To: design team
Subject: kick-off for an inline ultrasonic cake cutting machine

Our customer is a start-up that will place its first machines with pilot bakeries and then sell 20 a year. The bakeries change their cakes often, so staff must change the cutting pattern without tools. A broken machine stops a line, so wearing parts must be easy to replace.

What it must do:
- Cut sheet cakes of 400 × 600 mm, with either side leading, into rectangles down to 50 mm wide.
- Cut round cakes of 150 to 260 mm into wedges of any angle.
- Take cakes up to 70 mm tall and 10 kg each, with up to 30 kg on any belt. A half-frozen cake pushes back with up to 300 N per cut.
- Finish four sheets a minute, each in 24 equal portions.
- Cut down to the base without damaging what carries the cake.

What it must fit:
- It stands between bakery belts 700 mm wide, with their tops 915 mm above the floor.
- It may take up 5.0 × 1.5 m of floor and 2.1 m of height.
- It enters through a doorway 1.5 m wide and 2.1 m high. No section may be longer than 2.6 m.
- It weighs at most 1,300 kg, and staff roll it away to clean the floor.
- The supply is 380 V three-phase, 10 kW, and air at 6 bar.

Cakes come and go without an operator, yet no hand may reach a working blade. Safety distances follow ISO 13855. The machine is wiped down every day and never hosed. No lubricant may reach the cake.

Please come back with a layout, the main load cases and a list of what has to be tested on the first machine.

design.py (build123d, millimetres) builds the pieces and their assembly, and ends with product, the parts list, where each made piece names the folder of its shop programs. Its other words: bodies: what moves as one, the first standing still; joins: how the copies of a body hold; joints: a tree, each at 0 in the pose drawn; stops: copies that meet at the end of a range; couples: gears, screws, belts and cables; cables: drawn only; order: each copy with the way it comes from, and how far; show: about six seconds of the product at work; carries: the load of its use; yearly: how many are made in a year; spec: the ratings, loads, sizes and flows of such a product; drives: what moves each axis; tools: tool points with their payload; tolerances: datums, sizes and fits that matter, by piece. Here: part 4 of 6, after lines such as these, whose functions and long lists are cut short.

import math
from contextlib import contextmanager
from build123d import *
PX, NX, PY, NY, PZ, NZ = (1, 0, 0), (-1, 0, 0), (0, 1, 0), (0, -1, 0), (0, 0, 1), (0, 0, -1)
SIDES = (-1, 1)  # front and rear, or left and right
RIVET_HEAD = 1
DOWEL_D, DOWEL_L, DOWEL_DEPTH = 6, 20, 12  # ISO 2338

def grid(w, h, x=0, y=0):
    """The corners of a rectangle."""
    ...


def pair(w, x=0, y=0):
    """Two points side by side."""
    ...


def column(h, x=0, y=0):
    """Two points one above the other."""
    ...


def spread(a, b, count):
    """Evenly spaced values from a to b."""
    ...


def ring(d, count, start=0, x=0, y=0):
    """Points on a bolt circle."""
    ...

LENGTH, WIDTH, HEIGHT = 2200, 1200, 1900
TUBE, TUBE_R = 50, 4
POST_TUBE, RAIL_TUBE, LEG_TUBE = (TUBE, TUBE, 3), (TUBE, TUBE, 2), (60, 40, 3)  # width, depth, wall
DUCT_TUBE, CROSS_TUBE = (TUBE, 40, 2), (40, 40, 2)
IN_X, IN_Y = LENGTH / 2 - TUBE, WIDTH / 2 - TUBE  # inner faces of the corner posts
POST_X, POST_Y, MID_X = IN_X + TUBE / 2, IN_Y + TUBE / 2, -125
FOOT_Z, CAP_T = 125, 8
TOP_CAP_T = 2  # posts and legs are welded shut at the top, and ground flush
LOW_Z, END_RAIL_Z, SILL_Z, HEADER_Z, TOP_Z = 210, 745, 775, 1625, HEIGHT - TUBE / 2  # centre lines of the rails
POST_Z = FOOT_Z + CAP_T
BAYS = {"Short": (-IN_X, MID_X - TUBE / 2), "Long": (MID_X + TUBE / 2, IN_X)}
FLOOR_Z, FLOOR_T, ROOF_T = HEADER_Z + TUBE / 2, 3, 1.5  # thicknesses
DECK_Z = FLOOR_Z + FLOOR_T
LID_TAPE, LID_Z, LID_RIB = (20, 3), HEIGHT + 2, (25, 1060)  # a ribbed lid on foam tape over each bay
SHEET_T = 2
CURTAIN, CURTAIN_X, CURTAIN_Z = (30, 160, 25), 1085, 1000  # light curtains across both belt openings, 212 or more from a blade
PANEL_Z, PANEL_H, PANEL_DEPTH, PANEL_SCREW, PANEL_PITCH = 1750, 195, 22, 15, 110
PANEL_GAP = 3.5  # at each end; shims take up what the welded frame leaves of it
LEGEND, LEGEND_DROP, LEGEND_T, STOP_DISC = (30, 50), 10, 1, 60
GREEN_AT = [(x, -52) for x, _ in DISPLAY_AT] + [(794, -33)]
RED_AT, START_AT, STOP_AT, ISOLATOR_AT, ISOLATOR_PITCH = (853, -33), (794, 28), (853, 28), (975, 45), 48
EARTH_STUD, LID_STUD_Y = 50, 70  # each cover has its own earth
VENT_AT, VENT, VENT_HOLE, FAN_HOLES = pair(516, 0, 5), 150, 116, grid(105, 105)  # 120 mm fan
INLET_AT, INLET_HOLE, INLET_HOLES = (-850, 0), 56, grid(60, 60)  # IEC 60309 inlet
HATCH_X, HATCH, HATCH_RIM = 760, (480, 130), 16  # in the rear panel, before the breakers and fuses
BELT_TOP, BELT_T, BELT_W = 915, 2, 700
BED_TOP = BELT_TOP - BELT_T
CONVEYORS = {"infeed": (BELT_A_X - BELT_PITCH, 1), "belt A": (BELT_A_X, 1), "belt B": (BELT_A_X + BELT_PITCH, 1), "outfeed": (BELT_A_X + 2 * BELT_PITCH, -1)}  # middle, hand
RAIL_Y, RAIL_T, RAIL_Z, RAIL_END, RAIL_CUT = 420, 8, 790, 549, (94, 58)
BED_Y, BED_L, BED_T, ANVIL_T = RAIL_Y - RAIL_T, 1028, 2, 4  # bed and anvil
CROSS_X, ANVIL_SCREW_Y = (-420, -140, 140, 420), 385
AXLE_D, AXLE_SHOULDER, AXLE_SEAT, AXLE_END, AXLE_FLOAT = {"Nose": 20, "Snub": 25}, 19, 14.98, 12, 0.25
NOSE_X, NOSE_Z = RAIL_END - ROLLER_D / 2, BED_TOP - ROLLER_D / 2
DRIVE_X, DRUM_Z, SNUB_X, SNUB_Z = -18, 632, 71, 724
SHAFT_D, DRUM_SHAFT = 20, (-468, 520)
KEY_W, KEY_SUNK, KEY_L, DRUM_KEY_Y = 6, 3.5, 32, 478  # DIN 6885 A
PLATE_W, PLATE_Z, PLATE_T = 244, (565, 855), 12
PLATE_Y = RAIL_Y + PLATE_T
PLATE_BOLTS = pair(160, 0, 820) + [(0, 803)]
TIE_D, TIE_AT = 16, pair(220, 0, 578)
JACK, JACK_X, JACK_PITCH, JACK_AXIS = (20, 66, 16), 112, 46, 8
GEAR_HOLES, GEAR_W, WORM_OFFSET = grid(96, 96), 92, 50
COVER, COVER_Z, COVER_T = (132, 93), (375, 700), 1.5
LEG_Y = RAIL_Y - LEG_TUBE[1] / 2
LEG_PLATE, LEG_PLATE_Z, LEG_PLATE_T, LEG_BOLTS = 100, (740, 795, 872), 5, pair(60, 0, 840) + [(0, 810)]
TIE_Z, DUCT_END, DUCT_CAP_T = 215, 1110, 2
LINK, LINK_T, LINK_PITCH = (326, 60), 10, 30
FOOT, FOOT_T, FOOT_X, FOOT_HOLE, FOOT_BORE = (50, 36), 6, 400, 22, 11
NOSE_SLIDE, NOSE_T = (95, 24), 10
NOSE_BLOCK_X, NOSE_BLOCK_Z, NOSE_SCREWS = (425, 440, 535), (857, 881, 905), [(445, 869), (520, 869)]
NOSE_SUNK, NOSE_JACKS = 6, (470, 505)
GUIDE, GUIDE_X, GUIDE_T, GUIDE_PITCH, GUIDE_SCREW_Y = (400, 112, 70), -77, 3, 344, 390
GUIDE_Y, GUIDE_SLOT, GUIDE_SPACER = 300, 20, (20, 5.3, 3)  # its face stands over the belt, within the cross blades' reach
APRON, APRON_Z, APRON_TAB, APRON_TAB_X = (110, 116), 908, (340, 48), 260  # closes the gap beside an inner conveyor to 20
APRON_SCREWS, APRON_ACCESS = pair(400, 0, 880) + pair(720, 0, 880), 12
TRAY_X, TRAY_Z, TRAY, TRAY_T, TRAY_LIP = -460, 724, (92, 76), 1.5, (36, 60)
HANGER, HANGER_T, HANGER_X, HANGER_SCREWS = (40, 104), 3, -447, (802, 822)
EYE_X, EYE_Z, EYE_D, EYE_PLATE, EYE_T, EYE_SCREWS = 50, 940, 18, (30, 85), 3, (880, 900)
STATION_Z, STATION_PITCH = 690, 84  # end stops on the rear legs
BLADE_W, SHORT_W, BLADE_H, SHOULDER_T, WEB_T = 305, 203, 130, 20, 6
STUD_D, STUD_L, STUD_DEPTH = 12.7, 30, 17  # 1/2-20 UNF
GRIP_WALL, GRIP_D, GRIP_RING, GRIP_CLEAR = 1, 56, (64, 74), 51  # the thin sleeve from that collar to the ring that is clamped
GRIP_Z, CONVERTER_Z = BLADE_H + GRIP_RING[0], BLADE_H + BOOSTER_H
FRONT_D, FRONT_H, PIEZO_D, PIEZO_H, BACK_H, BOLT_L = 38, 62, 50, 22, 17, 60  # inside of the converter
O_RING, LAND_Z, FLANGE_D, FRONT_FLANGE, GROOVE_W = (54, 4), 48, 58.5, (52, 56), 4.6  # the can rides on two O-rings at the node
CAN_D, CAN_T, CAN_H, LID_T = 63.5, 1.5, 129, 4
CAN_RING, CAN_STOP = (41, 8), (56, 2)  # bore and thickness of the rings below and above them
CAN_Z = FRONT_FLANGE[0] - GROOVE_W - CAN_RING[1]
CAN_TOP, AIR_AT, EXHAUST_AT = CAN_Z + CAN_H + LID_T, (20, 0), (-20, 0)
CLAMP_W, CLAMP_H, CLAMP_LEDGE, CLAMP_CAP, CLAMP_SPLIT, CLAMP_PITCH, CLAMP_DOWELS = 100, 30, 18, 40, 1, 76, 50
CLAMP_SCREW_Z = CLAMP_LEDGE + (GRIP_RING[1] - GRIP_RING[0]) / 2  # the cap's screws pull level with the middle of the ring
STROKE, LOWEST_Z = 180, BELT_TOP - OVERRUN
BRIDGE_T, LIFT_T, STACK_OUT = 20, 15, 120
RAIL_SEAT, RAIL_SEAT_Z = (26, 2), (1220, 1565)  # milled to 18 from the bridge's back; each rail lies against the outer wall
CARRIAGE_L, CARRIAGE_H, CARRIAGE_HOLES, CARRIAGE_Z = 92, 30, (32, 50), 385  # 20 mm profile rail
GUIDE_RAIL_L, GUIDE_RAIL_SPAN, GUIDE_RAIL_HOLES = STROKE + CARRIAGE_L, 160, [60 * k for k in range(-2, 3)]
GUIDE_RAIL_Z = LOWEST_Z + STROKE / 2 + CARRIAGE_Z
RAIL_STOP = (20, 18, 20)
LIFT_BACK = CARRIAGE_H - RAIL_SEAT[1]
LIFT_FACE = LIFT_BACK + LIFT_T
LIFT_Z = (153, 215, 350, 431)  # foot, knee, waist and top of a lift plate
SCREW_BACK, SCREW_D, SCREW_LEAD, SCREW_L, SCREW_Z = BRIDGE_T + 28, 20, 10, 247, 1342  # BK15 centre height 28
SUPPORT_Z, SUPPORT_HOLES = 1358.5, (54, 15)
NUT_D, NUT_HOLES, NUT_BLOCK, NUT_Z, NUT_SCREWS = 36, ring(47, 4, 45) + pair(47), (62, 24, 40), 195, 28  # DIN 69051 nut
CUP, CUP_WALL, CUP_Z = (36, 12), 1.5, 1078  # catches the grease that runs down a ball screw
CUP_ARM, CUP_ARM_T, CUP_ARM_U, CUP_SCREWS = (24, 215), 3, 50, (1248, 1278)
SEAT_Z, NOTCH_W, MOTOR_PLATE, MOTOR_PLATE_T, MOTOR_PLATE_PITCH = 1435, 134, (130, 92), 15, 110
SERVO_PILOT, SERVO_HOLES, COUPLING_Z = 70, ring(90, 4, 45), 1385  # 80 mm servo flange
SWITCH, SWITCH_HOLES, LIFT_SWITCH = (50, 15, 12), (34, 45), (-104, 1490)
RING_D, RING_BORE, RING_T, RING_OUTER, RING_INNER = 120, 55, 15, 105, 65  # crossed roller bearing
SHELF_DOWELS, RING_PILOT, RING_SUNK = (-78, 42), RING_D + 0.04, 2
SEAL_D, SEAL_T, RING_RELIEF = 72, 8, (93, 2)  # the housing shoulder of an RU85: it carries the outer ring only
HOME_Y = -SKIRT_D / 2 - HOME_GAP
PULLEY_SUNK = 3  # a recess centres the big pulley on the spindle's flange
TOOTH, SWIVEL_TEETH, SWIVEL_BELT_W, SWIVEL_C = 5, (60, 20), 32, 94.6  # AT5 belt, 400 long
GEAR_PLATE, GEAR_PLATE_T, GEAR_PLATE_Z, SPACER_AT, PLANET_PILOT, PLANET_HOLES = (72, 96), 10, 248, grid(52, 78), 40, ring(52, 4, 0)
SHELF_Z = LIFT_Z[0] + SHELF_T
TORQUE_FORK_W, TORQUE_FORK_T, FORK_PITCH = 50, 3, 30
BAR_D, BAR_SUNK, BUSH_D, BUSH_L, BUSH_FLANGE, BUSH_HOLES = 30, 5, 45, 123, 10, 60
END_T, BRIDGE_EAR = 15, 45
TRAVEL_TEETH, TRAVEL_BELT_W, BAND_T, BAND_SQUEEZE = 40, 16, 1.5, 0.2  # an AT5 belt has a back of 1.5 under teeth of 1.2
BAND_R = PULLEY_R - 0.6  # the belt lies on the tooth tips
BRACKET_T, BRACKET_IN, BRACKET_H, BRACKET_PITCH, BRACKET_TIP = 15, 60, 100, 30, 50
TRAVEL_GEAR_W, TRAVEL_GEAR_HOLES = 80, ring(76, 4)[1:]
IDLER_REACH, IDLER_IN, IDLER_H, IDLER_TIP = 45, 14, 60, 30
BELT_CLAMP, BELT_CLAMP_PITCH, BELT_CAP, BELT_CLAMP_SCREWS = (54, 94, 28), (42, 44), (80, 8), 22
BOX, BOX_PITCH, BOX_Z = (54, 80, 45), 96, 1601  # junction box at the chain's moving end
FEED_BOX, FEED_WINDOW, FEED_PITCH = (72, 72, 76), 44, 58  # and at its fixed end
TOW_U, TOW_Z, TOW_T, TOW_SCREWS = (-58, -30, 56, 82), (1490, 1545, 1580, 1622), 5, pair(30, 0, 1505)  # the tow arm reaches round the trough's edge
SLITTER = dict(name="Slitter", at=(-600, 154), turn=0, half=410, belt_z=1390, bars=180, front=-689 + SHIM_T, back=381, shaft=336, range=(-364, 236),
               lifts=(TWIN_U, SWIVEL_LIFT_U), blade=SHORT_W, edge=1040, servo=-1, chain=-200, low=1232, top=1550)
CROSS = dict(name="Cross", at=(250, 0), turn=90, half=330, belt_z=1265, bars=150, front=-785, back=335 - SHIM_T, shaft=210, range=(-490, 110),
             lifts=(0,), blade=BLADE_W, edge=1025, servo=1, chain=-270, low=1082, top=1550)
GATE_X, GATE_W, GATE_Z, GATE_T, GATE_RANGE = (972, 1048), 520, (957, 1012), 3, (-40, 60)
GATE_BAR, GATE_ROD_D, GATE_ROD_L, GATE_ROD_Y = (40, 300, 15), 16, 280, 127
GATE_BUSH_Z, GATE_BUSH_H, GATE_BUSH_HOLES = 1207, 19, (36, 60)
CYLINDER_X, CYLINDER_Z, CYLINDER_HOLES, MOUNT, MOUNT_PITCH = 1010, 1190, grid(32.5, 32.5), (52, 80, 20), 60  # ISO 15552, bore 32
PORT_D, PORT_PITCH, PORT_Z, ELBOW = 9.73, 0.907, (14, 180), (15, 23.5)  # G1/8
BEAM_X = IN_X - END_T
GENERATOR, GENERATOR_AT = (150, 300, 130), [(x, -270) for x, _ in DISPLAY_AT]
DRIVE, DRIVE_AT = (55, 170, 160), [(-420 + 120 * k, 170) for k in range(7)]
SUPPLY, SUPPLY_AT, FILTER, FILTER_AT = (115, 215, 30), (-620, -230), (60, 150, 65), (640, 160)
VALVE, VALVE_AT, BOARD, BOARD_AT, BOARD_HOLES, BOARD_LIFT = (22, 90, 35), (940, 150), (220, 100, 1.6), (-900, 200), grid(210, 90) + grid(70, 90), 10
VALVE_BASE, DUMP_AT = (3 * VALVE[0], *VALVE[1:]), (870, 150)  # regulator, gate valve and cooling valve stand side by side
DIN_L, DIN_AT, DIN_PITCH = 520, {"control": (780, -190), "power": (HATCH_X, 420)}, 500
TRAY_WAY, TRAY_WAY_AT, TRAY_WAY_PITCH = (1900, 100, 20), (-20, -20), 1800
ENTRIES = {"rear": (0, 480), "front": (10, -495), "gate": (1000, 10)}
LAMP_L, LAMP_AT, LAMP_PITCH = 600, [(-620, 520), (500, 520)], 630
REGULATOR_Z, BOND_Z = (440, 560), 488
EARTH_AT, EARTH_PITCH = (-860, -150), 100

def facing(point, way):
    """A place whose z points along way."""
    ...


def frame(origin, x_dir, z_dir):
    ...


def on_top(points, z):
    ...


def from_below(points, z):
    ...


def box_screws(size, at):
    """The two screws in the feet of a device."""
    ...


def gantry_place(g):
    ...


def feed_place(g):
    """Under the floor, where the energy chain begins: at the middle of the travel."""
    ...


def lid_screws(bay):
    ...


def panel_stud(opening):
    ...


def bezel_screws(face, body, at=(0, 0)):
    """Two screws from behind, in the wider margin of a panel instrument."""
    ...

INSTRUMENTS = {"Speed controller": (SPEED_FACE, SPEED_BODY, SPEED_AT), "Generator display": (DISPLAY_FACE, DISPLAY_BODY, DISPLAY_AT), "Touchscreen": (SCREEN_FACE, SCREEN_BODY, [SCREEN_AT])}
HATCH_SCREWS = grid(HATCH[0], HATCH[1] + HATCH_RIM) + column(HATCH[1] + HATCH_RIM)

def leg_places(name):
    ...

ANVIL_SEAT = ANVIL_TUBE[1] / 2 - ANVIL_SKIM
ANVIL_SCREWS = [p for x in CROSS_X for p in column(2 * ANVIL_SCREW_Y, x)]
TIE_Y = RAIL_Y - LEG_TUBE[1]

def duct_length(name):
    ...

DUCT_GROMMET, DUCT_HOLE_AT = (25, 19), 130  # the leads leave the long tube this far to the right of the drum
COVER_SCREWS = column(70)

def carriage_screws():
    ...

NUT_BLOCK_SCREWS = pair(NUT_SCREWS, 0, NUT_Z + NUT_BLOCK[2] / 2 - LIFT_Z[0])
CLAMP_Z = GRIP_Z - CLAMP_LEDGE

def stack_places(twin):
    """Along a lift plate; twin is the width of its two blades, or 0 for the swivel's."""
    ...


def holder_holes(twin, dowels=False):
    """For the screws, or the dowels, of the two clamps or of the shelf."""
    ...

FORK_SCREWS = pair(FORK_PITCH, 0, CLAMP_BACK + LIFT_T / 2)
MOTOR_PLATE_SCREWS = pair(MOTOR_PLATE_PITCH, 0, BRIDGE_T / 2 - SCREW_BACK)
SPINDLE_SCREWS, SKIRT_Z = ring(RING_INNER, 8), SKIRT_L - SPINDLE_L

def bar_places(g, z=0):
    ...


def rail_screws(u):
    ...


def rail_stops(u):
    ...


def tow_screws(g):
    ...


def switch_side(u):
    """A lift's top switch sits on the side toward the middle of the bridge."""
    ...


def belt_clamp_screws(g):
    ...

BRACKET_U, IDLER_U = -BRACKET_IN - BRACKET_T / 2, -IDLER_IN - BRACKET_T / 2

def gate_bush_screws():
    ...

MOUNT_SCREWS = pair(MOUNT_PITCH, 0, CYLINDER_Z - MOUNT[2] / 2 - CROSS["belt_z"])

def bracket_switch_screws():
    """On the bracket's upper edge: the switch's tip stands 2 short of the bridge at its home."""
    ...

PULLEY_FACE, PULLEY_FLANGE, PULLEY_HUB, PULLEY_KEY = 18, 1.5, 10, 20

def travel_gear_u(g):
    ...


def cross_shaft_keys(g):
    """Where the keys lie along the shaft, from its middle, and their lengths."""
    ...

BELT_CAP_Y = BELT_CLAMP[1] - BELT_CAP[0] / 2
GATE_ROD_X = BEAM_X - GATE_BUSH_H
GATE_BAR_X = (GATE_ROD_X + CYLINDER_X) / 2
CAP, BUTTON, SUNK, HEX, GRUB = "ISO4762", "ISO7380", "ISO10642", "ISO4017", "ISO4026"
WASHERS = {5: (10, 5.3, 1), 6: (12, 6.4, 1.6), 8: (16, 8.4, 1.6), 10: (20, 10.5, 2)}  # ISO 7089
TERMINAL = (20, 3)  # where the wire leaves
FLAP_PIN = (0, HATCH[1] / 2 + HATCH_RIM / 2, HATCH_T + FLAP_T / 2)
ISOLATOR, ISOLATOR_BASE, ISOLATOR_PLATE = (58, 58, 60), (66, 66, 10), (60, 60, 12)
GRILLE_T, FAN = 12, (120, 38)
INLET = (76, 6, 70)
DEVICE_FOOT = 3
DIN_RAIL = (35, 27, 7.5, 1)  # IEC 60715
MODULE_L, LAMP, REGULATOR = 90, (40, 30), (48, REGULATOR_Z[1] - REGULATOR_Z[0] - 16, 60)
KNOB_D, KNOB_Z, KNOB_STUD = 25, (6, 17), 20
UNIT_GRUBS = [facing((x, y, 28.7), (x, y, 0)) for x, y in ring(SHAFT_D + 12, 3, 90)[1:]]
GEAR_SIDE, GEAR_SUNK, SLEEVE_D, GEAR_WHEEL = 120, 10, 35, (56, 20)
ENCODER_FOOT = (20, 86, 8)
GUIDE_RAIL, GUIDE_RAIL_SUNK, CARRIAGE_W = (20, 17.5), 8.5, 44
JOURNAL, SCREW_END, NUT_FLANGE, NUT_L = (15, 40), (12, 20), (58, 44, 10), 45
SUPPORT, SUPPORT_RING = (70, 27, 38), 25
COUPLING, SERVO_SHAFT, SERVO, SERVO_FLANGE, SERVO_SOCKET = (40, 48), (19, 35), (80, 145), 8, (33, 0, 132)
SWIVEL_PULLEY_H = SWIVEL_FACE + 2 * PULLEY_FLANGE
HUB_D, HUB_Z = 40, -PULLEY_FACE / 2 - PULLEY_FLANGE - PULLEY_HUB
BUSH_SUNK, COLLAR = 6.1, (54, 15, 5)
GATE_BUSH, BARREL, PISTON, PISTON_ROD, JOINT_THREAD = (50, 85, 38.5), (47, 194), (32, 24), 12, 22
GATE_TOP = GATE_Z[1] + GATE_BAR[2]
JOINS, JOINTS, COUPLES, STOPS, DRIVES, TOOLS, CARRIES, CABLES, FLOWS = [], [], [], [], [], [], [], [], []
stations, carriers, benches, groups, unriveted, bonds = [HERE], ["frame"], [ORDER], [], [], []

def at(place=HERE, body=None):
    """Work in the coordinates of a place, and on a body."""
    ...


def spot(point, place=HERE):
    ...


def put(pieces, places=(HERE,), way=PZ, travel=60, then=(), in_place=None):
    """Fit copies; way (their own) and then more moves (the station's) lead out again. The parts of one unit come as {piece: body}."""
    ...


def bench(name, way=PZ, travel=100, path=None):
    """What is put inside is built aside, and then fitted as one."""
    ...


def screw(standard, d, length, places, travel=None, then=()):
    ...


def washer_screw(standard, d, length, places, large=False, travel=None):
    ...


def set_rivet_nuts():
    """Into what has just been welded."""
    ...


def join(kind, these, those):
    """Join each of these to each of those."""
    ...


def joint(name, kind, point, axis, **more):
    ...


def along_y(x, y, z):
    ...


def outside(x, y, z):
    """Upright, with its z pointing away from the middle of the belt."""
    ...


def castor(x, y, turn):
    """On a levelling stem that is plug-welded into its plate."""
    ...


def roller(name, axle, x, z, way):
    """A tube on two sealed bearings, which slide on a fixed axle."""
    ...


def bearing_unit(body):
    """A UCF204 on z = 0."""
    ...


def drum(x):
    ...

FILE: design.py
def conveyor(name):
    """Bed, drive box, rollers and belt."""
    middle, hand = CONVEYORS[name]
    inner = name.startswith("belt")

    def x_of(x):
        return middle + hand * x

    def upright(x, y, z, t):
        """A plate of thickness t about y, whose own x runs with the conveyor's."""
        return frame((x_of(x), y + hand * t / 2, z), (hand, 0, 0), (0, -hand, 0))

    rail, bed_t, xd = f"{'Inner' if inner else name.title()} side rail", ANVIL_T if inner else BED_T, x_of(DRIVE_X)
    rails = put(rail, [upright(0, RAIL_T / 2 - RAIL_Y, RAIL_Z, RAIL_T)])
    tubes = put("Anvil tube" if inner else "Bed tube", [along_y(x_of(x), -BED_Y, BED_TOP - bed_t - (ANVIL_SEAT if inner else CROSS_TUBE[1] / 2)) for x in CROSS_X])
    rails += put(rail, [upright(0, RAIL_Y - RAIL_T / 2, RAIL_Z, RAIL_T)], (0, 0, -hand))
    join("weld", rails, tubes)
    if inner:
        for s, side in zip(SIDES, rails):
            join("weld", [side], put("Conveyor foot", [frame((x_of(x), s * RAIL_Y, RAIL_Z), (s, 0, 0), PZ) for x in (-FOOT_X, FOOT_X)], PY))
        set_rivet_nuts()
        with at(Pos(middle, 0, BED_TOP - bed_t)):
            bed = put("Anvil")
            screw(SUNK, 5, 16, on_top(ANVIL_SCREWS, bed_t))
    else:
        bed = put(f"{name.title()} bed", [Pos(middle, 0, BED_TOP - bed_t)])
        join("weld", rails, bed)
        set_rivet_nuts()

    body, ties = joint(name, "hinge", (xd, 0, DRUM_Z), PY), [(x, z - DRUM_Z) for x, z in TIE_AT]
    for s, plate in ((1, "Motor side plate"), (-1, "Drive side plate")):
        with at(outside(xd, s * RAIL_Y, DRUM_Z)):
            put(plate)
            screw(HEX, 8, 20, on_top([(x, z - DRUM_Z) for x, z in PLATE_BOLTS], PLATE_T))
            if s > 0:
                put("Tie rod", on_top(ties, -RAIL_Y), NZ)
            screw(SUNK, 6, 20, on_top(ties, PLATE_T))
        seat = outside(xd, s * RAIL_Y, DRUM_Z) * (Rot(0, 180, 0) if s > 0 else Pos(0, 0, PLATE_T))
        with at(seat):
            bearing_unit(body)
        with at(body=body):
            if s > 0:
                lagging = drum(xd)
            screw(GRUB, 6, 6, [seat * place for place in UNIT_GRUBS])

    wheels = {}
    for e, word in zip(SIDES, ("left", "right")):
        wheels[f"{name} {word} snub"] = roller(f"{name} {word} snub", "Snub axle", xd + e * SNUB_X, SNUB_Z, (e, 0, 0))
        wheels[f"{name} {word} nose"] = roller(f"{name} {word} nose", "Nose axle", middle + e * NOSE_X, NOSE_Z, (e, 0, 0))
    for s in SIDES:
        with at(outside(xd, s * PLATE_Y, SNUB_Z)):
            put("Jack block", on_top(pair(2 * JACK_X), 0))
            screw(CAP, 5, 20, on_top(grid(2 * JACK_X, JACK_PITCH), JACK[2] - 6))
            put("Jack nut", [facing((e * (JACK_X + JACK[0] / 2), 0, JACK_AXIS), (e, 0, 0)) for e in SIDES], travel=20)
            screw(HEX, 6, 80, [facing((e * (SNUB_X + AXLE_END / 2 + 80), 0, JACK_AXIS), (e, 0, 0)) for e in SIDES])
        screw(HEX, 8, 20, [outside(x_of(x), s * RAIL_Y, NOSE_Z) for x in ((-NOSE_X, NOSE_X) if inner else (-NOSE_X,))])
        y = s * (RAIL_Y + NOSE_T / 2)
        if inner:
            with at(outside(x_of(EYE_X), s * RAIL_Y, EYE_Z)):
                put("Eye plate")
                screw(CAP, 5, 10, [Pos(0, z - EYE_Z, EYE_T) for z in EYE_SCREWS])
                put("Light barrier")
        else:
            put("Nose block" if s != hand else "Mirrored nose block", [upright(NOSE_BLOCK_X[1], y, NOSE_BLOCK_Z[1], NOSE_T)], (0, 0, -s * hand))
            screw(CAP, 6, 12, [outside(x_of(x), s * (RAIL_Y + NOSE_T - NOSE_SUNK), z) for x, z in NOSE_SCREWS])
            put("Nose slide", [upright(NOSE_X, y, NOSE_Z, NOSE_T)], (0, 0, -s * hand))
            screw(HEX, 8, 30, [outside(x_of(NOSE_X), s * (RAIL_Y + NOSE_T), NOSE_Z)])
            put("Nose nut", [facing((x_of(NOSE_BLOCK_X[0]), y, NOSE_Z), (-hand, 0, 0))], travel=20)
            screw(HEX, 5, 30, [facing((x_of(NOSE_X + NOSE_SLIDE[1] / 2 - NOSE_SLIDE[0] - 30), y, NOSE_Z), (-hand, 0, 0))])
            screw(HEX, 5, 30, from_below([(x_of(x), y) for x in NOSE_JACKS], NOSE_BLOCK_Z[1] - 30))
    belt = put("Conveyor belt", [upright(0, 0, 0, BELT_W)], in_place="threaded")  # and then pinned
    CARRIES.append({"on": bed, "newtons": 300})
    for wheel, shell in wheels.items():
        COUPLES.append({"follows": wheel, "drive": name, "between": [shell, lagging[0]], "belt": belt[0], **({"crossed": True} if "snub" in wheel else {})})
    if name == "infeed":
        with at(frame((x_of(GUIDE_X), -GUIDE_Y, BED_TOP), NX, PZ)):
            bolts = pair(GUIDE_PITCH, 0, GUIDE_SCREW_Y - GUIDE_Y)
            put("Guide spacer", on_top(bolts, 0))
            put("Side guide", [Pos(0, 0, GUIDE_SPACER[2])])
            put("Washer M5", on_top(bolts, GUIDE_SPACER[2] + GUIDE_T), travel=KNOB_STUD + 5)
            put("Guide knob", on_top(bolts, GUIDE_SPACER[2] + GUIDE_T + WASHERS[5][2]), travel=KNOB_STUD + 5)
    if name == "outfeed":
        with bench("crumb tray", NZ, 130):
            tray = put("Crumb tray", [Pos(x_of(TRAY_X), 0, TRAY_Z)])
            join("weld", tray, put("Tray hanger", [outside(x_of(HANGER_X), s * (BED_Y - HANGER_T), HANGER_SCREWS[1]) for s in SIDES]))
        bolts = [outside(x_of(HANGER_X), s * RAIL_Y, z) for s in SIDES for z in HANGER_SCREWS]
        screw(HEX, 5, 16, bolts)
        put("Nut", [place * facing((0, 0, -RAIL_T - HANGER_T), NZ) for place in bolts], travel=30)


def aprons(name, end):
    """They slide in by the belt opening toward end."""
    middle = CONVEYORS[name][0]
    for s in SIDES:
        put("Apron", [frame((middle, s * RAIL_Y, APRON_Z), (-s, 0, 0), NZ)], PY, 10, [(end * 1250, 0, 0)])
        screw(CAP, 5, 10, [outside(middle + x, s * (RAIL_Y + SHEET_T), z) for x, z in APRON_SCREWS], 200)


def gear_place(name):
    middle, hand = CONVEYORS[name]
    return frame((middle + hand * DRIVE_X, PLATE_Y, DRUM_Z), PX, PY)


def belt_drive(name):
    """The hollow-shaft gearmotor is pushed on from the rear."""
    servo = name == "belt B"
    with at(gear_place(name)):
        with at(body=name):
            put("Key 6x6x32", [Pos(0, 0, DRUM_KEY_Y - PLATE_Y)], PX, 20)
        unit = put({"Belt servo": None, "Belt servo sleeve": name} if servo else {"Worm gearmotor": None, "Gearmotor sleeve": name, "Gearmotor cowl": None, "Gearmotor gland": None}, travel=260)
        screw(CAP, 8, 90, on_top(GEAR_HOLES, GEAR_W - GEAR_SUNK))
        if servo:
            put("Servo cover", [Pos(0, 0, GEAR_W + COVER_T) * Rot(180, 0, 0)], NZ, 160)
            screw(BUTTON, 6, 12, on_top(COVER_SCREWS, GEAR_W + COVER_T))
        if name == "belt A":  # a round cake runs up to the light barrier, and is then backed by counts until its middle is under the swivel
            with at(body=name):
                put("Encoder magnet", [Pos(0, 0, DRUM_SHAFT[1] - PLATE_Y)])
            put("Belt encoder", [Pos(0, 0, GEAR_W)])
            screw(CAP, 6, 20, on_top(COVER_SCREWS, GEAR_W + ENCODER_FOOT[2]))
    rating = {"rated": 43, "peak": 128, "speed": 570} if servo else {"rated": 24, "peak": 48, "speed": 336}
    DRIVES.append({"joint": name, "by": unit[0] + unit[1], **rating})


def stand(name):
    """Four legs, two ties and the long tube that carries the leads."""
    middle, hand = CONVEYORS[name]
    outer, inner = (middle + hand * x for x in leg_places(name))
    with bench("stand", NZ, 400):
        duct = put(f"{name.title()} duct", [frame((-hand * DUCT_END, TIE_Y - DUCT_TUBE[1] / 2, TIE_Z + (LEG_TUBE[1] + DUCT_TUBE[0]) / 2), PZ, (-hand, 0, 0))])
        join("weld", duct, put("Duct cap", [frame((-hand * (DUCT_END + duct_length(name)), TIE_Y - DUCT_TUBE[1] / 2, TIE_Z + (LEG_TUBE[1] + DUCT_TUBE[0]) / 2), PZ, (-hand, 0, 0))]))
        for x, tie in ((outer, "Stand tie"), (inner, "Link tie")):
            tie = put(tie, [along_y(x, -TIE_Y, TIE_Z)], NY)
            join("weld", tie, duct)
            for s in SIDES:
                leg = put("Stop leg" if x == outer and s > 0 else "Stand leg", [Pos(x, s * LEG_Y, POST_Z)], (0, s, 0))
                join("weld", leg, put("Leg top cap", [Pos(x, s * LEG_Y, RAIL_Z - TOP_CAP_T)]))
                join("weld", leg, tie + put("Leg cap", [Pos(x, s * LEG_Y, FOOT_Z)], NZ) + put("Leg plate", [outside(x, s * RAIL_Y, RAIL_Z)]))
        set_rivet_nuts()
    join("snap", duct, put("Duct grommet", [Pos(middle + hand * DRIVE_X + DUCT_HOLE_AT, TIE_Y - DUCT_TUBE[1] / 2, TIE_Z + LEG_TUBE[1] / 2 + DUCT_TUBE[0])], travel=20))
    for x, y in grid(abs(outer - inner), 2 * LEG_Y, (outer + inner) / 2):
        with at(outside(x, math.copysign(RAIL_Y, y), 0)):
            washer_screw(HEX, 8, 16, on_top(LEG_BOLTS, LEG_PLATE_T))
        castor(x, y, 180 if hand > 0 or (x, y) == (inner, LEG_Y) else 0)
    with at(outside(outer, RAIL_Y, STATION_Z)):
        put({"Stop station": None, "Stop station head": None})
        screw(CAP, 5, 16, on_top(column(STATION_PITCH), DEVICE_FOOT))


def dock(name):
    """A flat bar ties the stand to the tunnel."""
    middle, hand = CONVEYORS[name]
    x, z = middle + hand * leg_places(name)[1], LOW_Z + TUBE / 2
    put("Link", [frame((x, 0, z), (hand, 0, 0), PZ)], travel=20)
    washer_screw(HEX, 6, 25, on_top(column(LINK_PITCH, x) + column(LINK_PITCH, -hand * POST_X), z + LINK_T))


# ---------------------------------------------------------------- Stacks, lifts and swivel; z = 0 is the cutting edge
CUT_KG = 30


def converter(lift=None):
    """A converter that turns on its lift is fed through a rotary joint."""
    stop_z = FRONT_FLANGE[1] + GROOVE_W
    with bench("converter", PZ, 60), at(Pos(0, 0, CONVERTER_Z)):
        put("Front mass")
        put("Stack stud", [Pos(0, 0, STUD_L / 2)], NZ)
        put("O-ring", [facing((0, 0, z + s * GROOVE_W / 2), (0, 0, s)) for z, s in zip(FRONT_FLANGE, SIDES)], travel=80)
        put("Piezo stack", [Pos(0, 0, FRONT_H)])
        put("Back mass", [Pos(0, 0, FRONT_H + PIEZO_H)])
        put("Converter bolt", [Pos(0, 0, FRONT_H + PIEZO_H + BACK_H)], travel=85)  # class 12.9, tightened to 60 kN
        with bench("can", PZ, 120):
            can = put("Converter can", [Pos(0, 0, CAN_Z)])
            join("weld", can, put("Can stop", [Pos(0, 0, stop_z)], NZ) + put("Converter lid", [Pos(0, 0, CAN_TOP - LID_T)]))
            put("Exhaust valve", on_top([EXHAUST_AT, AIR_AT] if lift else [EXHAUST_AT], CAN_TOP))
            if lift:
                put({"Rotary joint rotor": None, "Rotary joint housing": lift}, [Pos(0, 0, CAN_TOP)])
            else:
                put("HV socket", [Pos(0, 0, CAN_TOP)])
                put("Air fitting", on_top([AIR_AT], CAN_TOP))
        put("Can ring", [Pos(0, 0, CAN_Z)], NZ, 70)
        screw(BUTTON, 4, 8, [facing((0, s * CAN_D / 2, CAN_Z + CAN_RING[1] / 2), (0, s, 0)) for s in SIDES])
        if lift:
            with at(body=lift):
                put("Torque fork", [Pos(0, 0, LIFT_Z[3] - CONVERTER_Z)], PY)
        FLOWS.append({"of": "air", "bar": 1.5, "in": spot((*((0, 0) if lift else AIR_AT), CAN_TOP)), "out": spot((*EXHAUST_AT, CAN_TOP)), "bore": 2})


def booster():
    with bench("booster"), at(Pos(0, 0, BLADE_H)):
        core, sleeve = put("Booster"), put("Booster sleeve", travel=80)
    join("weld", core, sleeve)
    return sleeve


def blade(width):
    put("Stack stud", [Pos(0, 0, BLADE_H + STUD_L / 2)], NZ)
    return put("Blade" if width == BLADE_W else "Short blade", [frame((0, 0, 0), PX, NY)], NY)


def front(u, z, y=0):
    """On a face that looks toward the blades: x is u, y is up."""
    return frame((u, y, z), PX, NY)


def behind(points, y):
    return [facing((u, y, z), PY) for u, z in points]


def switch(place):
    with at(place):
        put("Proximity switch")
        screw(CAP, 3, 16, [Pos(x, 0, SWITCH[2]) for x in SWITCH_HOLES])


def swivel(lift):
    """About the stack's axis, on its shelf."""
    body = joint("swivel", "hinge", (0, 0, 0), PZ, range=[-180, 180])
    motor = joint("swivel motor", "hinge", (SWIVEL_C, 0, 0), PZ)
    seat, belt_z = SHELF_Z - RING_SUNK + RING_T, BLADE_H + GRIP_RING[1] - PULLEY_SUNK + SWIVEL_PULLEY_H / 2
    join("press", ["Swivel shelf-1"], put("Lip seal", [Pos(0, 0, SHELF_Z - RING_SUNK - RING_RELIEF[1] - SEAL_T)]))
    put({"Swivel outer ring": None, "Swivel inner ring": body}, [Pos(0, 0, SHELF_Z - RING_SUNK)])
    screw(CAP, 5, 20, on_top(ring(RING_OUTER, 8, 22.5), seat - 5.4))
    switch(frame((0, HOME_Y, LIFT_Z[0]), NY, NZ))
    with at(body=body):
        put("Swivel spindle", [Pos(0, 0, seat)])
        booster()
        big = put("Swivel pulley", [Pos(0, 0, belt_z)], travel=80)
        screw(CAP, 5, 65, on_top(SPINDLE_SCREWS, belt_z + SWIVEL_PULLEY_H / 2))
        converter(lift)
        TOOLS.append({"on": blade(BLADE_W)[0], "at": spot((0, 0, 0)), "payload_kg": CUT_KG})
    screw(CAP, 5, 12, on_top(FORK_SCREWS, LIFT_Z[3] + TORQUE_FORK_T))
    with at(Pos(SWIVEL_C, 0, 0)):
        put("Gear spacer", on_top(SPACER_AT, SHELF_Z))
        with bench("swivel drive", PZ, 120):
            put("Gear plate", [Pos(0, 0, GEAR_PLATE_Z)])
            case, shaft = put({"Swivel servo": None, "Swivel servo shaft": motor}, [Pos(0, 0, GEAR_PLATE_Z + GEAR_PLATE_T)])
            screw(CAP, 5, 20, from_below(PLANET_HOLES, GEAR_PLATE_Z))
            with at(body=motor):
                small = put("Swivel pinion", [Pos(0, 0, belt_z)], NZ)
        washer_screw(CAP, 6, 100, on_top(SPACER_AT, GEAR_PLATE_Z + GEAR_PLATE_T))
    join("clamp", small, shaft)
    belt = put("Swivel belt", [Pos(0, 0, belt_z - SWIVEL_BELT_W / 2)], in_place="wound")  # endless: it is laid on before the gear plate is drawn back
    COUPLES.append({"follows": motor, "drive": body, "between": small + big, "belt": belt[0]})
    DRIVES.append({"joint": body, "by": case + shaft, "rated": 34, "peak": 42, "speed": 360})  # the drive limits the peak to what the belt bears


def lift(name, u, twin, edge_z):
    """Rails, ball screw and brake servo on the bridge, and the plate that they move."""
    ends, sunk = [LOWEST_Z - edge_z, LOWEST_Z + STROKE - edge_z], RAIL_SEAT[1]
    body = joint(name, "slide", (u, 0, edge_z + CARRIAGE_Z), PZ, range=ends)
    rotor = joint(name + " screw", "hinge", (u, SCREW_BACK, SCREW_Z), PZ)
    put("Guide rail", [front(x, GUIDE_RAIL_Z, sunk) for x, _ in pair(GUIDE_RAIL_SPAN, u)])
    screw(CAP, 5, 16, [front(x, z, sunk + GUIDE_RAIL_SUNK - GUIDE_RAIL[1]) for x, z in rail_screws(u)])
    with at(body=body):
        carriages = put("Carriage", [front(x, edge_z + CARRIAGE_Z, sunk) for x, _ in pair(GUIDE_RAIL_SPAN, u)], PY, 200)
    stops = put("Rail stop", [front(x, z, sunk) for x, z in rail_stops(u)])
    screw(CAP, 6, 35, [front(x, z, sunk - RAIL_STOP[2]) for x, z in rail_stops(u)])
    STOPS.extend({"joint": name, "at": end, "between": [carriages[1], stop]} for end, stop in zip(ends, stops[2:]))
    switch(frame((u + switch_side(u) * LIFT_SWITCH[0], 0, LIFT_SWITCH[1]), (-switch_side(u), 0, 0), NY))

    with at(Pos(u, SCREW_BACK, 0)):
        with bench("ball screw", PY, 140):
            with at(body=rotor):
                spindle = put("Ball screw", [Pos(0, 0, SCREW_Z)])
            with at(body=body):
                nut = put("Ball nut", [Pos(0, 0, edge_z + NUT_Z)], NZ, 180)
                put("Nut block", [frame((0, 0, edge_z + NUT_Z + NUT_BLOCK[2]), PX, NZ)], NZ, 200)
                screw(CAP, 6, 20, from_below(NUT_HOLES, edge_z + NUT_Z - NUT_FLANGE[2]))
            put({"Screw support": None, "Support rings": rotor}, [Pos(0, 0, SCREW_Z)], travel=80)
        screw(CAP, 6, 50, behind(grid(*SUPPORT_HOLES, 0, SUPPORT_Z), BRIDGE_T + SUPPORT[2] - SCREW_BACK))
        with bench("drip cup", NZ, 250):
            join("weld", put("Cup arm", [Pos(0, 0, CUP_Z - CUP_ARM_T)]), put("Drip cup", [Pos(0, 0, CUP_Z)]))
        screw(CAP, 5, 12, behind([(CUP_ARM_U, z) for z in CUP_SCREWS], BRIDGE_T + CUP_ARM_T - SCREW_BACK))
        with at(body=rotor):
            coupling = put("Coupling", [Pos(0, 0, COUPLING_Z)])
        with at(Pos(0, 0, SEAT_Z + MOTOR_PLATE_T)):
            put("Motor plate", [Pos(0, 0, -MOTOR_PLATE_T)], travel=130)
            screw(CAP, 8, 30, on_top(MOTOR_PLATE_SCREWS, 0))
            case, shaft = put({"Lift servo": None, "Lift servo shaft": rotor}, [Rot(0, 0, -90)], travel=150)
            screw(CAP, 6, 20, on_top(SERVO_HOLES, SERVO_FLANGE))
    join("clamp", coupling, spindle + shaft)
    COUPLES.append({"follows": rotor, "drive": name, "ratio": -360 / SCREW_LEAD, "between": spindle + nut, "unit": True})
    DRIVES.append({"joint": name, "by": case + shaft, "rated": 1350, "peak": 4000, "speed": 400, "brake": True})

    stacks = [Pos(x, -STACK_OUT, 0) for x in stack_places(twin)]
    with at(Pos(u, 0, edge_z), body):
        with bench("lift plate", NY, 60):  # it is levelled on its carriages, with the edges on a feeler strip
            put({BLADE_W: "Twin lift plate", SHORT_W: "Short lift plate", 0: "Swivel lift plate"}[twin], [front(0, LIFT_Z[0], -LIFT_BACK)])
            bases = put("Clamp base" if twin else "Swivel shelf", [place * Pos(0, 0, CLAMP_Z if twin else LIFT_Z[0]) for place in stacks], NY)
            with at(Pos(0, 0, LIFT_Z[0])):
                dowels = put("Dowel", behind(holder_holes(twin, dowels=True), -LIFT_FACE - DOWEL_L / 2), travel=30)
                screw(CAP, 8, 30, behind(holder_holes(twin), -LIFT_BACK))
        JOINS.extend([bases[k // 2], dowel, "press"] for k, dowel in enumerate(dowels))
        screw(CAP, 5, 20, [front(x, LIFT_Z[0] + z, -LIFT_FACE) for x, z in carriage_screws()])
        screw(CAP, 8, 30, [front(x, LIFT_Z[0] + z, -LIFT_FACE) for x, z in NUT_BLOCK_SCREWS])
        for place, base in zip(stacks, bases):
            with at(place):
                if not twin:
                    swivel(body)
                    continue
                with bench("stack", NY, 80):
                    sleeve = booster()
                    edge = blade(twin)
                    converter()
                join("clamp", sleeve, [base] + put("Clamp cap", [Pos(0, 0, CLAMP_Z)], NY))
                screw(CAP, 6, 50, [front(x, CLAMP_Z + CLAMP_SCREW_Z, -CLAMP_CAP) for x, _ in pair(CLAMP_PITCH)])  # tightened to 6 N m
        if twin:
            TOOLS.append({"on": edge[0], "at": spot((0, -STACK_OUT, 0)), "payload_kg": CUT_KG})


# ---------------------------------------------------------------- Gantries
def end_plates(g, end):
    """The beam, or the two corner plates, at the front (-1) or the back (1)."""
    y = g["back" if end > 0 else "front"] + end * END_T
    if g is CROSS:
        put("Rear beam" if end > 0 else "Gate beam", [frame((0, y, g["belt_z"]), (end, 0, 0), (0, -end, 0))], NZ)
    else:
        put("Corner plate" if end > 0 else "Idler plate", [frame((s * g["half"], y, g["belt_z"]), (s, 0, 0), (0, -end, 0)) for s in SIDES], NZ)
    return y


def end_screws(points, y, d, length):
    screw(SUNK, d, length, [facing((u, y, z), (0, math.copysign(1, y), 0)) for u, z in points])


def bridge(g, body):
    word, belt_z = g["name"], g["belt_z"] - BAND_R
    with at(body=body):
        put(f"{word} bridge", [front(0, SEAT_Z, BRIDGE_T)])
        bushes = put("Ball bush", [front(u, z) for u, z in bar_places(g)], travel=BUSH_L + 10)
        screw(CAP, 6, 20, [front(*p, BUSH_SUNK - BUSH_FLANGE) for u, z in bar_places(g) for p in ring(BUSH_HOLES, 4, 45, u, z)])
        clamps = put("Belt clamp", [frame((s * g["half"], 0, belt_z), NX, PZ) for s in SIDES], PY)
        screw(CAP, 6, 30, behind(belt_clamp_screws(g), BRIDGE_T))
        for u, name in zip(g["lifts"], (f"{word.lower()} lift", "swivel lift")):
            lift(name, u, 0 if name == "swivel lift" else g["blade"], g["edge"])
    return bushes, clamps


def gantry(g):
    word, half, z = g["name"], g["half"], g["belt_z"]
    name = "slitter traverse" if g is SLITTER else "cross travel"
    body = joint(name, "slide", (0, 0, z), PY, range=list(g["range"]))
    rotor = joint(f"{word.lower()} shaft", "hinge", (0, g["shaft"], z), PX)
    bushes, clamps = bridge(g, body)
    bars = put(f"{word} bar", [facing((u, g["front"] - BAR_SUNK, high), PY) for u, high in bar_places(g)], travel=1000)
    for k in (1, 3):  # the upper bars carry the stops
        u, high = bar_places(g)[k]
        collars = put("Stop collar", [front(u, high, g["range"][0] - BUSH_FLANGE), facing((u, g["range"][1] + BUSH_L - BUSH_FLANGE, high), PY)], travel=360)
        join("clamp", collars, [bars[k]])
    STOPS.extend({"joint": name, "at": end, "between": [bushes[3], collar]} for end, collar in zip(g["range"], collars))

    pulleys = []
    with bench("drive end", PY, 120):
        with at(frame((0, g["shaft"], z), PY, PX)):
            keys = cross_shaft_keys(g)
            with at(body=rotor):
                put(f"{word} shaft")
                put("Key 6x6x32", [Pos(0, 0, keys[2][0])], PX, 20)
            with at(Pos(0, 0, travel_gear_u(g) - TRAVEL_GEAR_W / 2)):
                case, sleeve = put({"Travel servo": None, "Travel servo sleeve": rotor}, way=(0, 0, g["servo"]), travel=190)
            for s, (key_z, _) in zip(SIDES, keys):
                put(f"{word} bracket", [Pos(0, 0, s * (half + BRACKET_U) - BRACKET_T / 2)], (0, 0, s), 100)
                with at(frame((0, 0, s * half), PX, (0, 0, s))):
                    with at(Pos(0, 0, -BRACKET_IN)):
                        bearing_unit(rotor)
                    with at(body=rotor):
                        screw(GRUB, 6, 6, [Pos(0, 0, -BRACKET_IN) * place for place in UNIT_GRUBS])
                        put("Key 6x6x20", [Pos(0, 0, s * key_z - half)], PX, 20)
                        pulleys += put("Travel pulley")
                        screw(GRUB, 5, 10, [facing((0, SHAFT_D / 2 + 10, HUB_Z + PULLEY_HUB / 2), PY)])
            screw(CAP, 6, 90, [facing((*p, travel_gear_u(g) - g["servo"] * TRAVEL_GEAR_W / 2), (0, 0, -g["servo"])) for p in TRAVEL_GEAR_HOLES])
            switch(frame((bracket_switch_screws()[0] - SWITCH_HOLES[0], BRACKET_H / 2, -g["servo"] * (half + BRACKET_U)), PX, PY))
        y = end_plates(g, 1)
        end_screws(grid(2 * (half + BRACKET_U), BRACKET_PITCH, 0, z), y, 6, 25)
    end_screws(bar_places(g), y, 12, 30)
    y = end_plates(g, -1)
    end_screws(bar_places(g), y, 12, 30)
    put("Idler bracket", [frame((s * (half + IDLER_U - BRACKET_T / 2), g["front"] + IDLER_REACH, z), NY, (s, 0, 0)) for s in SIDES], NX)
    end_screws(grid(2 * (half + IDLER_U), BRACKET_PITCH, 0, z), y, 6, 25)

    for s, side, drive, clamp in zip(SIDES, ("left", "right"), pulleys, clamps):
        idler = joint(f"{word.lower()} {side} idler", "hinge", (s * half, g["front"] + IDLER_REACH, z), PX)
        with at(facing((s * half, g["front"] + IDLER_REACH, z), (s, 0, 0))):
            _, wheel = put({"Idler stud": None, "Idler": idler}, travel=100)
            washer_screw(HEX, 10, 30, from_below([(0, 0)], -IDLER_IN - BRACKET_T))
        belt = put(f"{word} belt", [frame((s * half - TRAVEL_BELT_W / 2, 0, z), PY, PX)], in_place="threaded")
        COUPLES.append({"follows": idler, "drive": rotor, "between": wheel + [drive], "belt": belt[0]})
        with at(frame((s * half, 0, z - BAND_R - BELT_CAP[1]), NX, PZ), body):
            put("Belt cap", [Pos(0, BELT_CAP_Y, 0)], NZ, 8)
            screw(CAP, 5, 20, from_below(grid(*BELT_CLAMP_PITCH, 0, BELT_CAP_Y), 0))
    COUPLES.append({"follows": rotor, "drive": name, "ratio": 360 / (TRAVEL_TEETH * TOOTH), "between": [drive, clamp], "belt": belt[0]})
    DRIVES.append({"joint": name, "by": case + sleeve, "rated": 720, "peak": 1300, "speed": 500})  # the drive limits the peak to what two belts bear


def chain_ends(g):
    """The box under the floor, and the one that the bridge tows along the trough; they are reached in through the door openings."""
    by_front, from_behind = ((0, -800, 0), (0, 800, 0)) if g is SLITTER else ((-800, 0, 0),) * 2
    out = [(0, 0, -100), by_front]
    with at(feed_place(g)):
        put("Feed box", way=NY, travel=200, then=[(320, 0, 0), *out])
        screw(CAP, 5, 12, on_top(column(FEED_PITCH), FLOOR_T))
    with at(gantry_place(g), "slitter traverse" if g is SLITTER else "cross travel"):
        put("Tow arm", [front(g["chain"], BOX_Z, BRIDGE_T + TOW_T)], NZ, 75, [(130, 0, 0), (0, 0, -70), from_behind])
        screw(CAP, 6, 20, behind(tow_screws(g), BRIDGE_T + TOW_T))
        put("Junction box", [frame((g["chain"], BRIDGE_T, BOX_Z), PZ, NY)], travel=230, then=[(130, 0, 0), *out])
        screw(CAP, 5, 10, [front(u, z, BRIDGE_T - DEVICE_FOOT) for u, z in pair(BOX_PITCH, g["chain"], BOX_Z)], 250, [(130, 0, 0), *out])

def stop_gate():
    body = joint("stop gate", "slide", (CYLINDER_X, 0, GATE_TOP), PZ, range=list(GATE_RANGE))
    with bench("gate cylinder", NZ, 260):
        put("Cylinder mount", [Pos(CYLINDER_X, 0, CYLINDER_Z - MOUNT[2])])
        barrel, piston = put({"Air cylinder": None, "Piston rod": body}, [Pos(CYLINDER_X, 0, CYLINDER_Z)], travel=140)
        screw(CAP, 6, 30, from_below([(CYLINDER_X + x, y) for x, y in CYLINDER_HOLES], CYLINDER_Z - MOUNT[2]))
        put("Air elbow", [frame((CYLINDER_X - BARREL[0] / 2, 0, CYLINDER_Z + z), way, NX) for z, way in zip(PORT_Z, (PY, PZ))])
        with at(body=body):
            put("Floating joint", [Pos(CYLINDER_X, 0, GATE_TOP)], NZ)
            put("Gate bar", [Pos(GATE_BAR_X, 0, GATE_Z[1])], NZ)
            put("Gate", [frame((GATE_X[0], 0, GATE_Z[1]), PX, NZ)])
            put("Gate rod", on_top(column(2 * GATE_ROD_Y, GATE_ROD_X), GATE_TOP))
            screw(CAP, 8, 30, from_below(column(2 * GATE_ROD_Y, GATE_ROD_X), GATE_Z[1] - GATE_T))
        put("Gate bush", [frame((BEAM_X, s * GATE_ROD_Y, GATE_BUSH_Z), NY, NX) for s in SIDES], PY, 160)
    with at(frame((IN_X, 0, CROSS["belt_z"]), PY, PX)):
        screw(SUNK, 8, 30, on_top(MOUNT_SCREWS, 0))
        screw(SUNK, 5, 25, on_top(gate_bush_screws(), 0))
    STOPS.extend({"joint": body, "at": end, "between": piston + barrel} for end in GATE_RANGE)
    DRIVES.append({"joint": body, "by": barrel + piston, "rated": 104, "peak": 121, "speed": 300})  # at 1.5 bar, so that it can't crush a hand


# ---------------------------------------------------------------- Cabinet, guards and doors
def device(name, size, places, *then):
    put(name, on_top(places, DECK_Z), travel=20 if then else 260, then=then)
    screw(CAP, 5, 16, on_top([p for place in places for p in box_screws(size, place)], DECK_Z + DEVICE_FOOT))


MODULE_AT = {"control": {"Safety relay": [-62], "Motion controller": [80]},
             "power": {"Circuit breaker": [-215], "Contactor": [-135, -25], "Supply breaker": [-100], "Fuse module": [-70], "Branch breaker": [85, 140, 195]}}


def controls():
    """On the control panel."""
    with at(Rot(180, 0, 0)):
        for name, (face, size, places) in INSTRUMENTS.items():
            cases, screens = put({name: None, name + " glass": None}, on_top(places, 0), travel=size[2] + 10)
            JOINS.extend([case, screen, "glue"] for case, screen in zip(cases, screens))
            screw(CAP, 4, 6, from_below([p for place in places for p in bezel_screws(face, size, place)], -SHEET_T), 130)
        for name, places in (("Green button", GREEN_AT), ("Red button", [RED_AT]), ("Start button", [START_AT]), ("Emergency stop", [STOP_AT])):
            put("Stop legend" if name == "Emergency stop" else "Legend plate", on_top(places, 0))
            put(name, on_top(places, LEGEND_T))
            put("Contact block", on_top(places, 0), NZ, 70)
        with at(Pos(*ISOLATOR_AT, 0)):
            put("Isolator", way=NZ, travel=70)
            knob = joint("main switch", "hinge", (0, 0, ISOLATOR_PLATE[2]), PZ, range=[0, 90])
            _, plate, handle = put({"Isolator base": None, "Isolator plate": None, "Isolator knob": knob})
            JOINTS[-1]["holds_by"] = plate + handle
            screw(BUTTON, 4, 20, on_top(pair(ISOLATOR_PITCH), ISOLATOR_PLATE[2]))


def hatch():
    """On the rear panel; the breakers and the fuse module are reset through it."""
    with at(Pos(-HATCH_X, 0, 0) * Rot(180, 0, 0)):
        name = joint("breaker hatch", "hinge", FLAP_PIN, NX, range=[0, 120])
        rim, flap = put({"Hatch frame": None, "Hatch flap": name})
        JOINTS[-1]["holds_by"] = rim + flap
        screw(CAP, 4, 8, from_below(HATCH_SCREWS, -SHEET_T), 30)


def earth_stud(sheet, place, t, away):
    """A cover's own earth; its wire turns toward away."""
    with at(place):
        join("press", sheet, put("Earth stud", way=NZ, travel=20))
        put("Ring terminal", [Pos(0, 0, t)], travel=30)
        put("Nut", [Pos(0, 0, t + 1)], travel=30)
        start = Vector(TERMINAL[0], 0, t + TERMINAL[1])
        bonds.append([tuple(spot(start + Vector(along, 0, 0) + Vector(away) * out)) for along, out in ((0, 0), (25, 0), (25, 170))])


def cabinet():
    for name, place in ENTRIES.items():
        join("snap", ["Cabinet floor-1"], put(f"{name.title()} cable entry", [Pos(*place, FLOOR_Z)], travel=20))
    put("Cable tray", [Pos(*TRAY_WAY_AT, DECK_Z)], NX, 2100)
    screw(CAP, 5, 16, on_top(pair(TRAY_WAY_PITCH, *TRAY_WAY_AT), DECK_Z + SHEET_T))
    put("Earth bar", [Pos(*EARTH_AT, DECK_Z)], travel=260)
    screw(CAP, 5, 16, on_top(pair(EARTH_PITCH, *EARTH_AT), DECK_Z + DEVICE_FOOT))
    device("Generator", GENERATOR, GENERATOR_AT, (0, -500, 0))
    device("Servo drive", DRIVE, DRIVE_AT, (0, 560, 0))
    device("Power supply", SUPPLY, [SUPPLY_AT])
    device("Mains filter", FILTER, [FILTER_AT])
    device("Gate valve", VALVE_BASE, [VALVE_AT])
    device("Dump valve", VALVE, [DUMP_AT])
    for row, modules in MODULE_AT.items():
        with at(Pos(*DIN_AT[row], DECK_Z)):
            with bench("DIN rail", PZ, 260):
                rail = put("DIN rail")
                for x, name in sorted((x, name) for name, places in modules.items() for x in places):
                    join("clamp", rail, put(name, [Pos(x, 0, 0)], PX, DIN_L))
            screw(CAP, 5, 16, on_top(pair(DIN_PITCH), DIN_RAIL[3]))
    with at(Pos(*BOARD_AT, DECK_Z)):
        put("Board spacer", on_top(BOARD_HOLES, 0), travel=260)
        put("Relay board", [Pos(0, 0, BOARD_LIFT)], travel=260)
        screw(CAP, 3, 16, on_top(BOARD_HOLES, BOARD_LIFT + BOARD[2]))

    faces = {"Control panel": [frame((0, -WIDTH / 2, PANEL_Z), PX, PY)], "Rear panel": [frame((0, WIDTH / 2, PANEL_Z), NX, NY)],
             "Vent panel": [frame((e * LENGTH / 2, 0, PANEL_Z), (0, e, 0), (-e, 0, 0)) for e in SIDES]}
    for name, places in faces.items():
        half, gasket = (IN_Y, "End gasket") if name == "Vent panel" else (IN_X, "Long gasket")
        for place in places:
            with at(place):
                with bench("panel", NZ, 150):
                    sheet = put(name)
                    earth_stud(sheet, panel_stud(2 * half), SHEET_T, NY)
                    join("glue", sheet, put(gasket))
                    if name == "Control panel":
                        controls()
                    if name == "Rear panel":
                        hatch()
                put("Panel shim", [frame((x, y, PANEL_SCREW), PZ, (-x, 0, 0)) for x, y in grid(2 * (half - RIVET_HEAD), PANEL_PITCH)], PX)
                screw(CAP, 5, 20, [facing((x, y, PANEL_SCREW), (-x, 0, 0)) for x, y in grid(2 * (half - PANEL_GAP - SHEET_T), PANEL_PITCH)], then=[(0, 0, 60)])
    for e, place in zip(SIDES, faces["Vent panel"]):
        for x, y in VENT_AT:
            with at(place * Pos(x, y, 0)):
                put("Vent grille", [Rot(0, 180, 0)])
                if e > 0:
                    put("Fan", [Pos(0, 0, SHEET_T)])
                screw(CAP, 4, 45 if e > 0 else 8, on_top(FAN_HOLES, SHEET_T + (FAN[1] if e > 0 else 0)), 70)
    with at(outside(INLET_AT[0], WIDTH / 2, PANEL_Z + INLET_AT[1])):
        put("Mains inlet")
        screw(CAP, 5, 16, on_top(INLET_HOLES, INLET[1]))
        put("Nut", from_below(INLET_HOLES, -SHEET_T), travel=100, then=[(0, 260, 0)])
    for bay, (x0, x1) in BAYS.items():
        with bench("lid"):
            lid = put(f"{bay} lid", [Pos(0, 0, LID_Z)])
            join("weld", lid, put("Lid rib", [frame((x, 0, LID_Z), PX, NZ) for x in spread(x0, x1, 4)[1:3]]))
            join("glue", lid, put(f"{bay} lid gasket", [Pos(0, 0, LID_Z)], NZ))
            earth_stud(lid, frame((x0 + EARTH_STUD, LID_STUD_Y, LID_Z + ROOF_T), PX, NZ), ROOF_T, PZ)
        put("Sealing washer", on_top(lid_screws(bay), LID_Z + ROOF_T), travel=20)
        screw(BUTTON, 5, 20, on_top(lid_screws(bay), LID_Z + ROOF_T + WASHERS[5][2]))
    for place in LAMP_AT:
        with at(frame((*place, FLOOR_Z), PX, NZ)):
            put("Lamp", travel=56)
            screw(CAP, 5, 16, on_top(pair(LAMP_PITCH), DEVICE_FOOT), 75)
    with at(front(POST_X, sum(REGULATOR_Z) / 2, IN_Y)):
        put("Air regulator")
        screw(CAP, 5, 16, on_top(box_screws(REGULATOR, (0, 0)), DEVICE_FOOT))
    washer_screw(HEX, 6, 16, [facing((LENGTH / 2, POST_Y, BOND_Z), PX)])
    for x, y in grid(2 * CURTAIN_X, 2 * IN_Y):
        with at(frame((x, y, CURTAIN_Z), PX, (0, -y, 0))):
            put("Light curtain")
            screw(CAP, 5, 16, on_top(box_screws(CURTAIN, (0, 0)), DEVICE_FOOT))
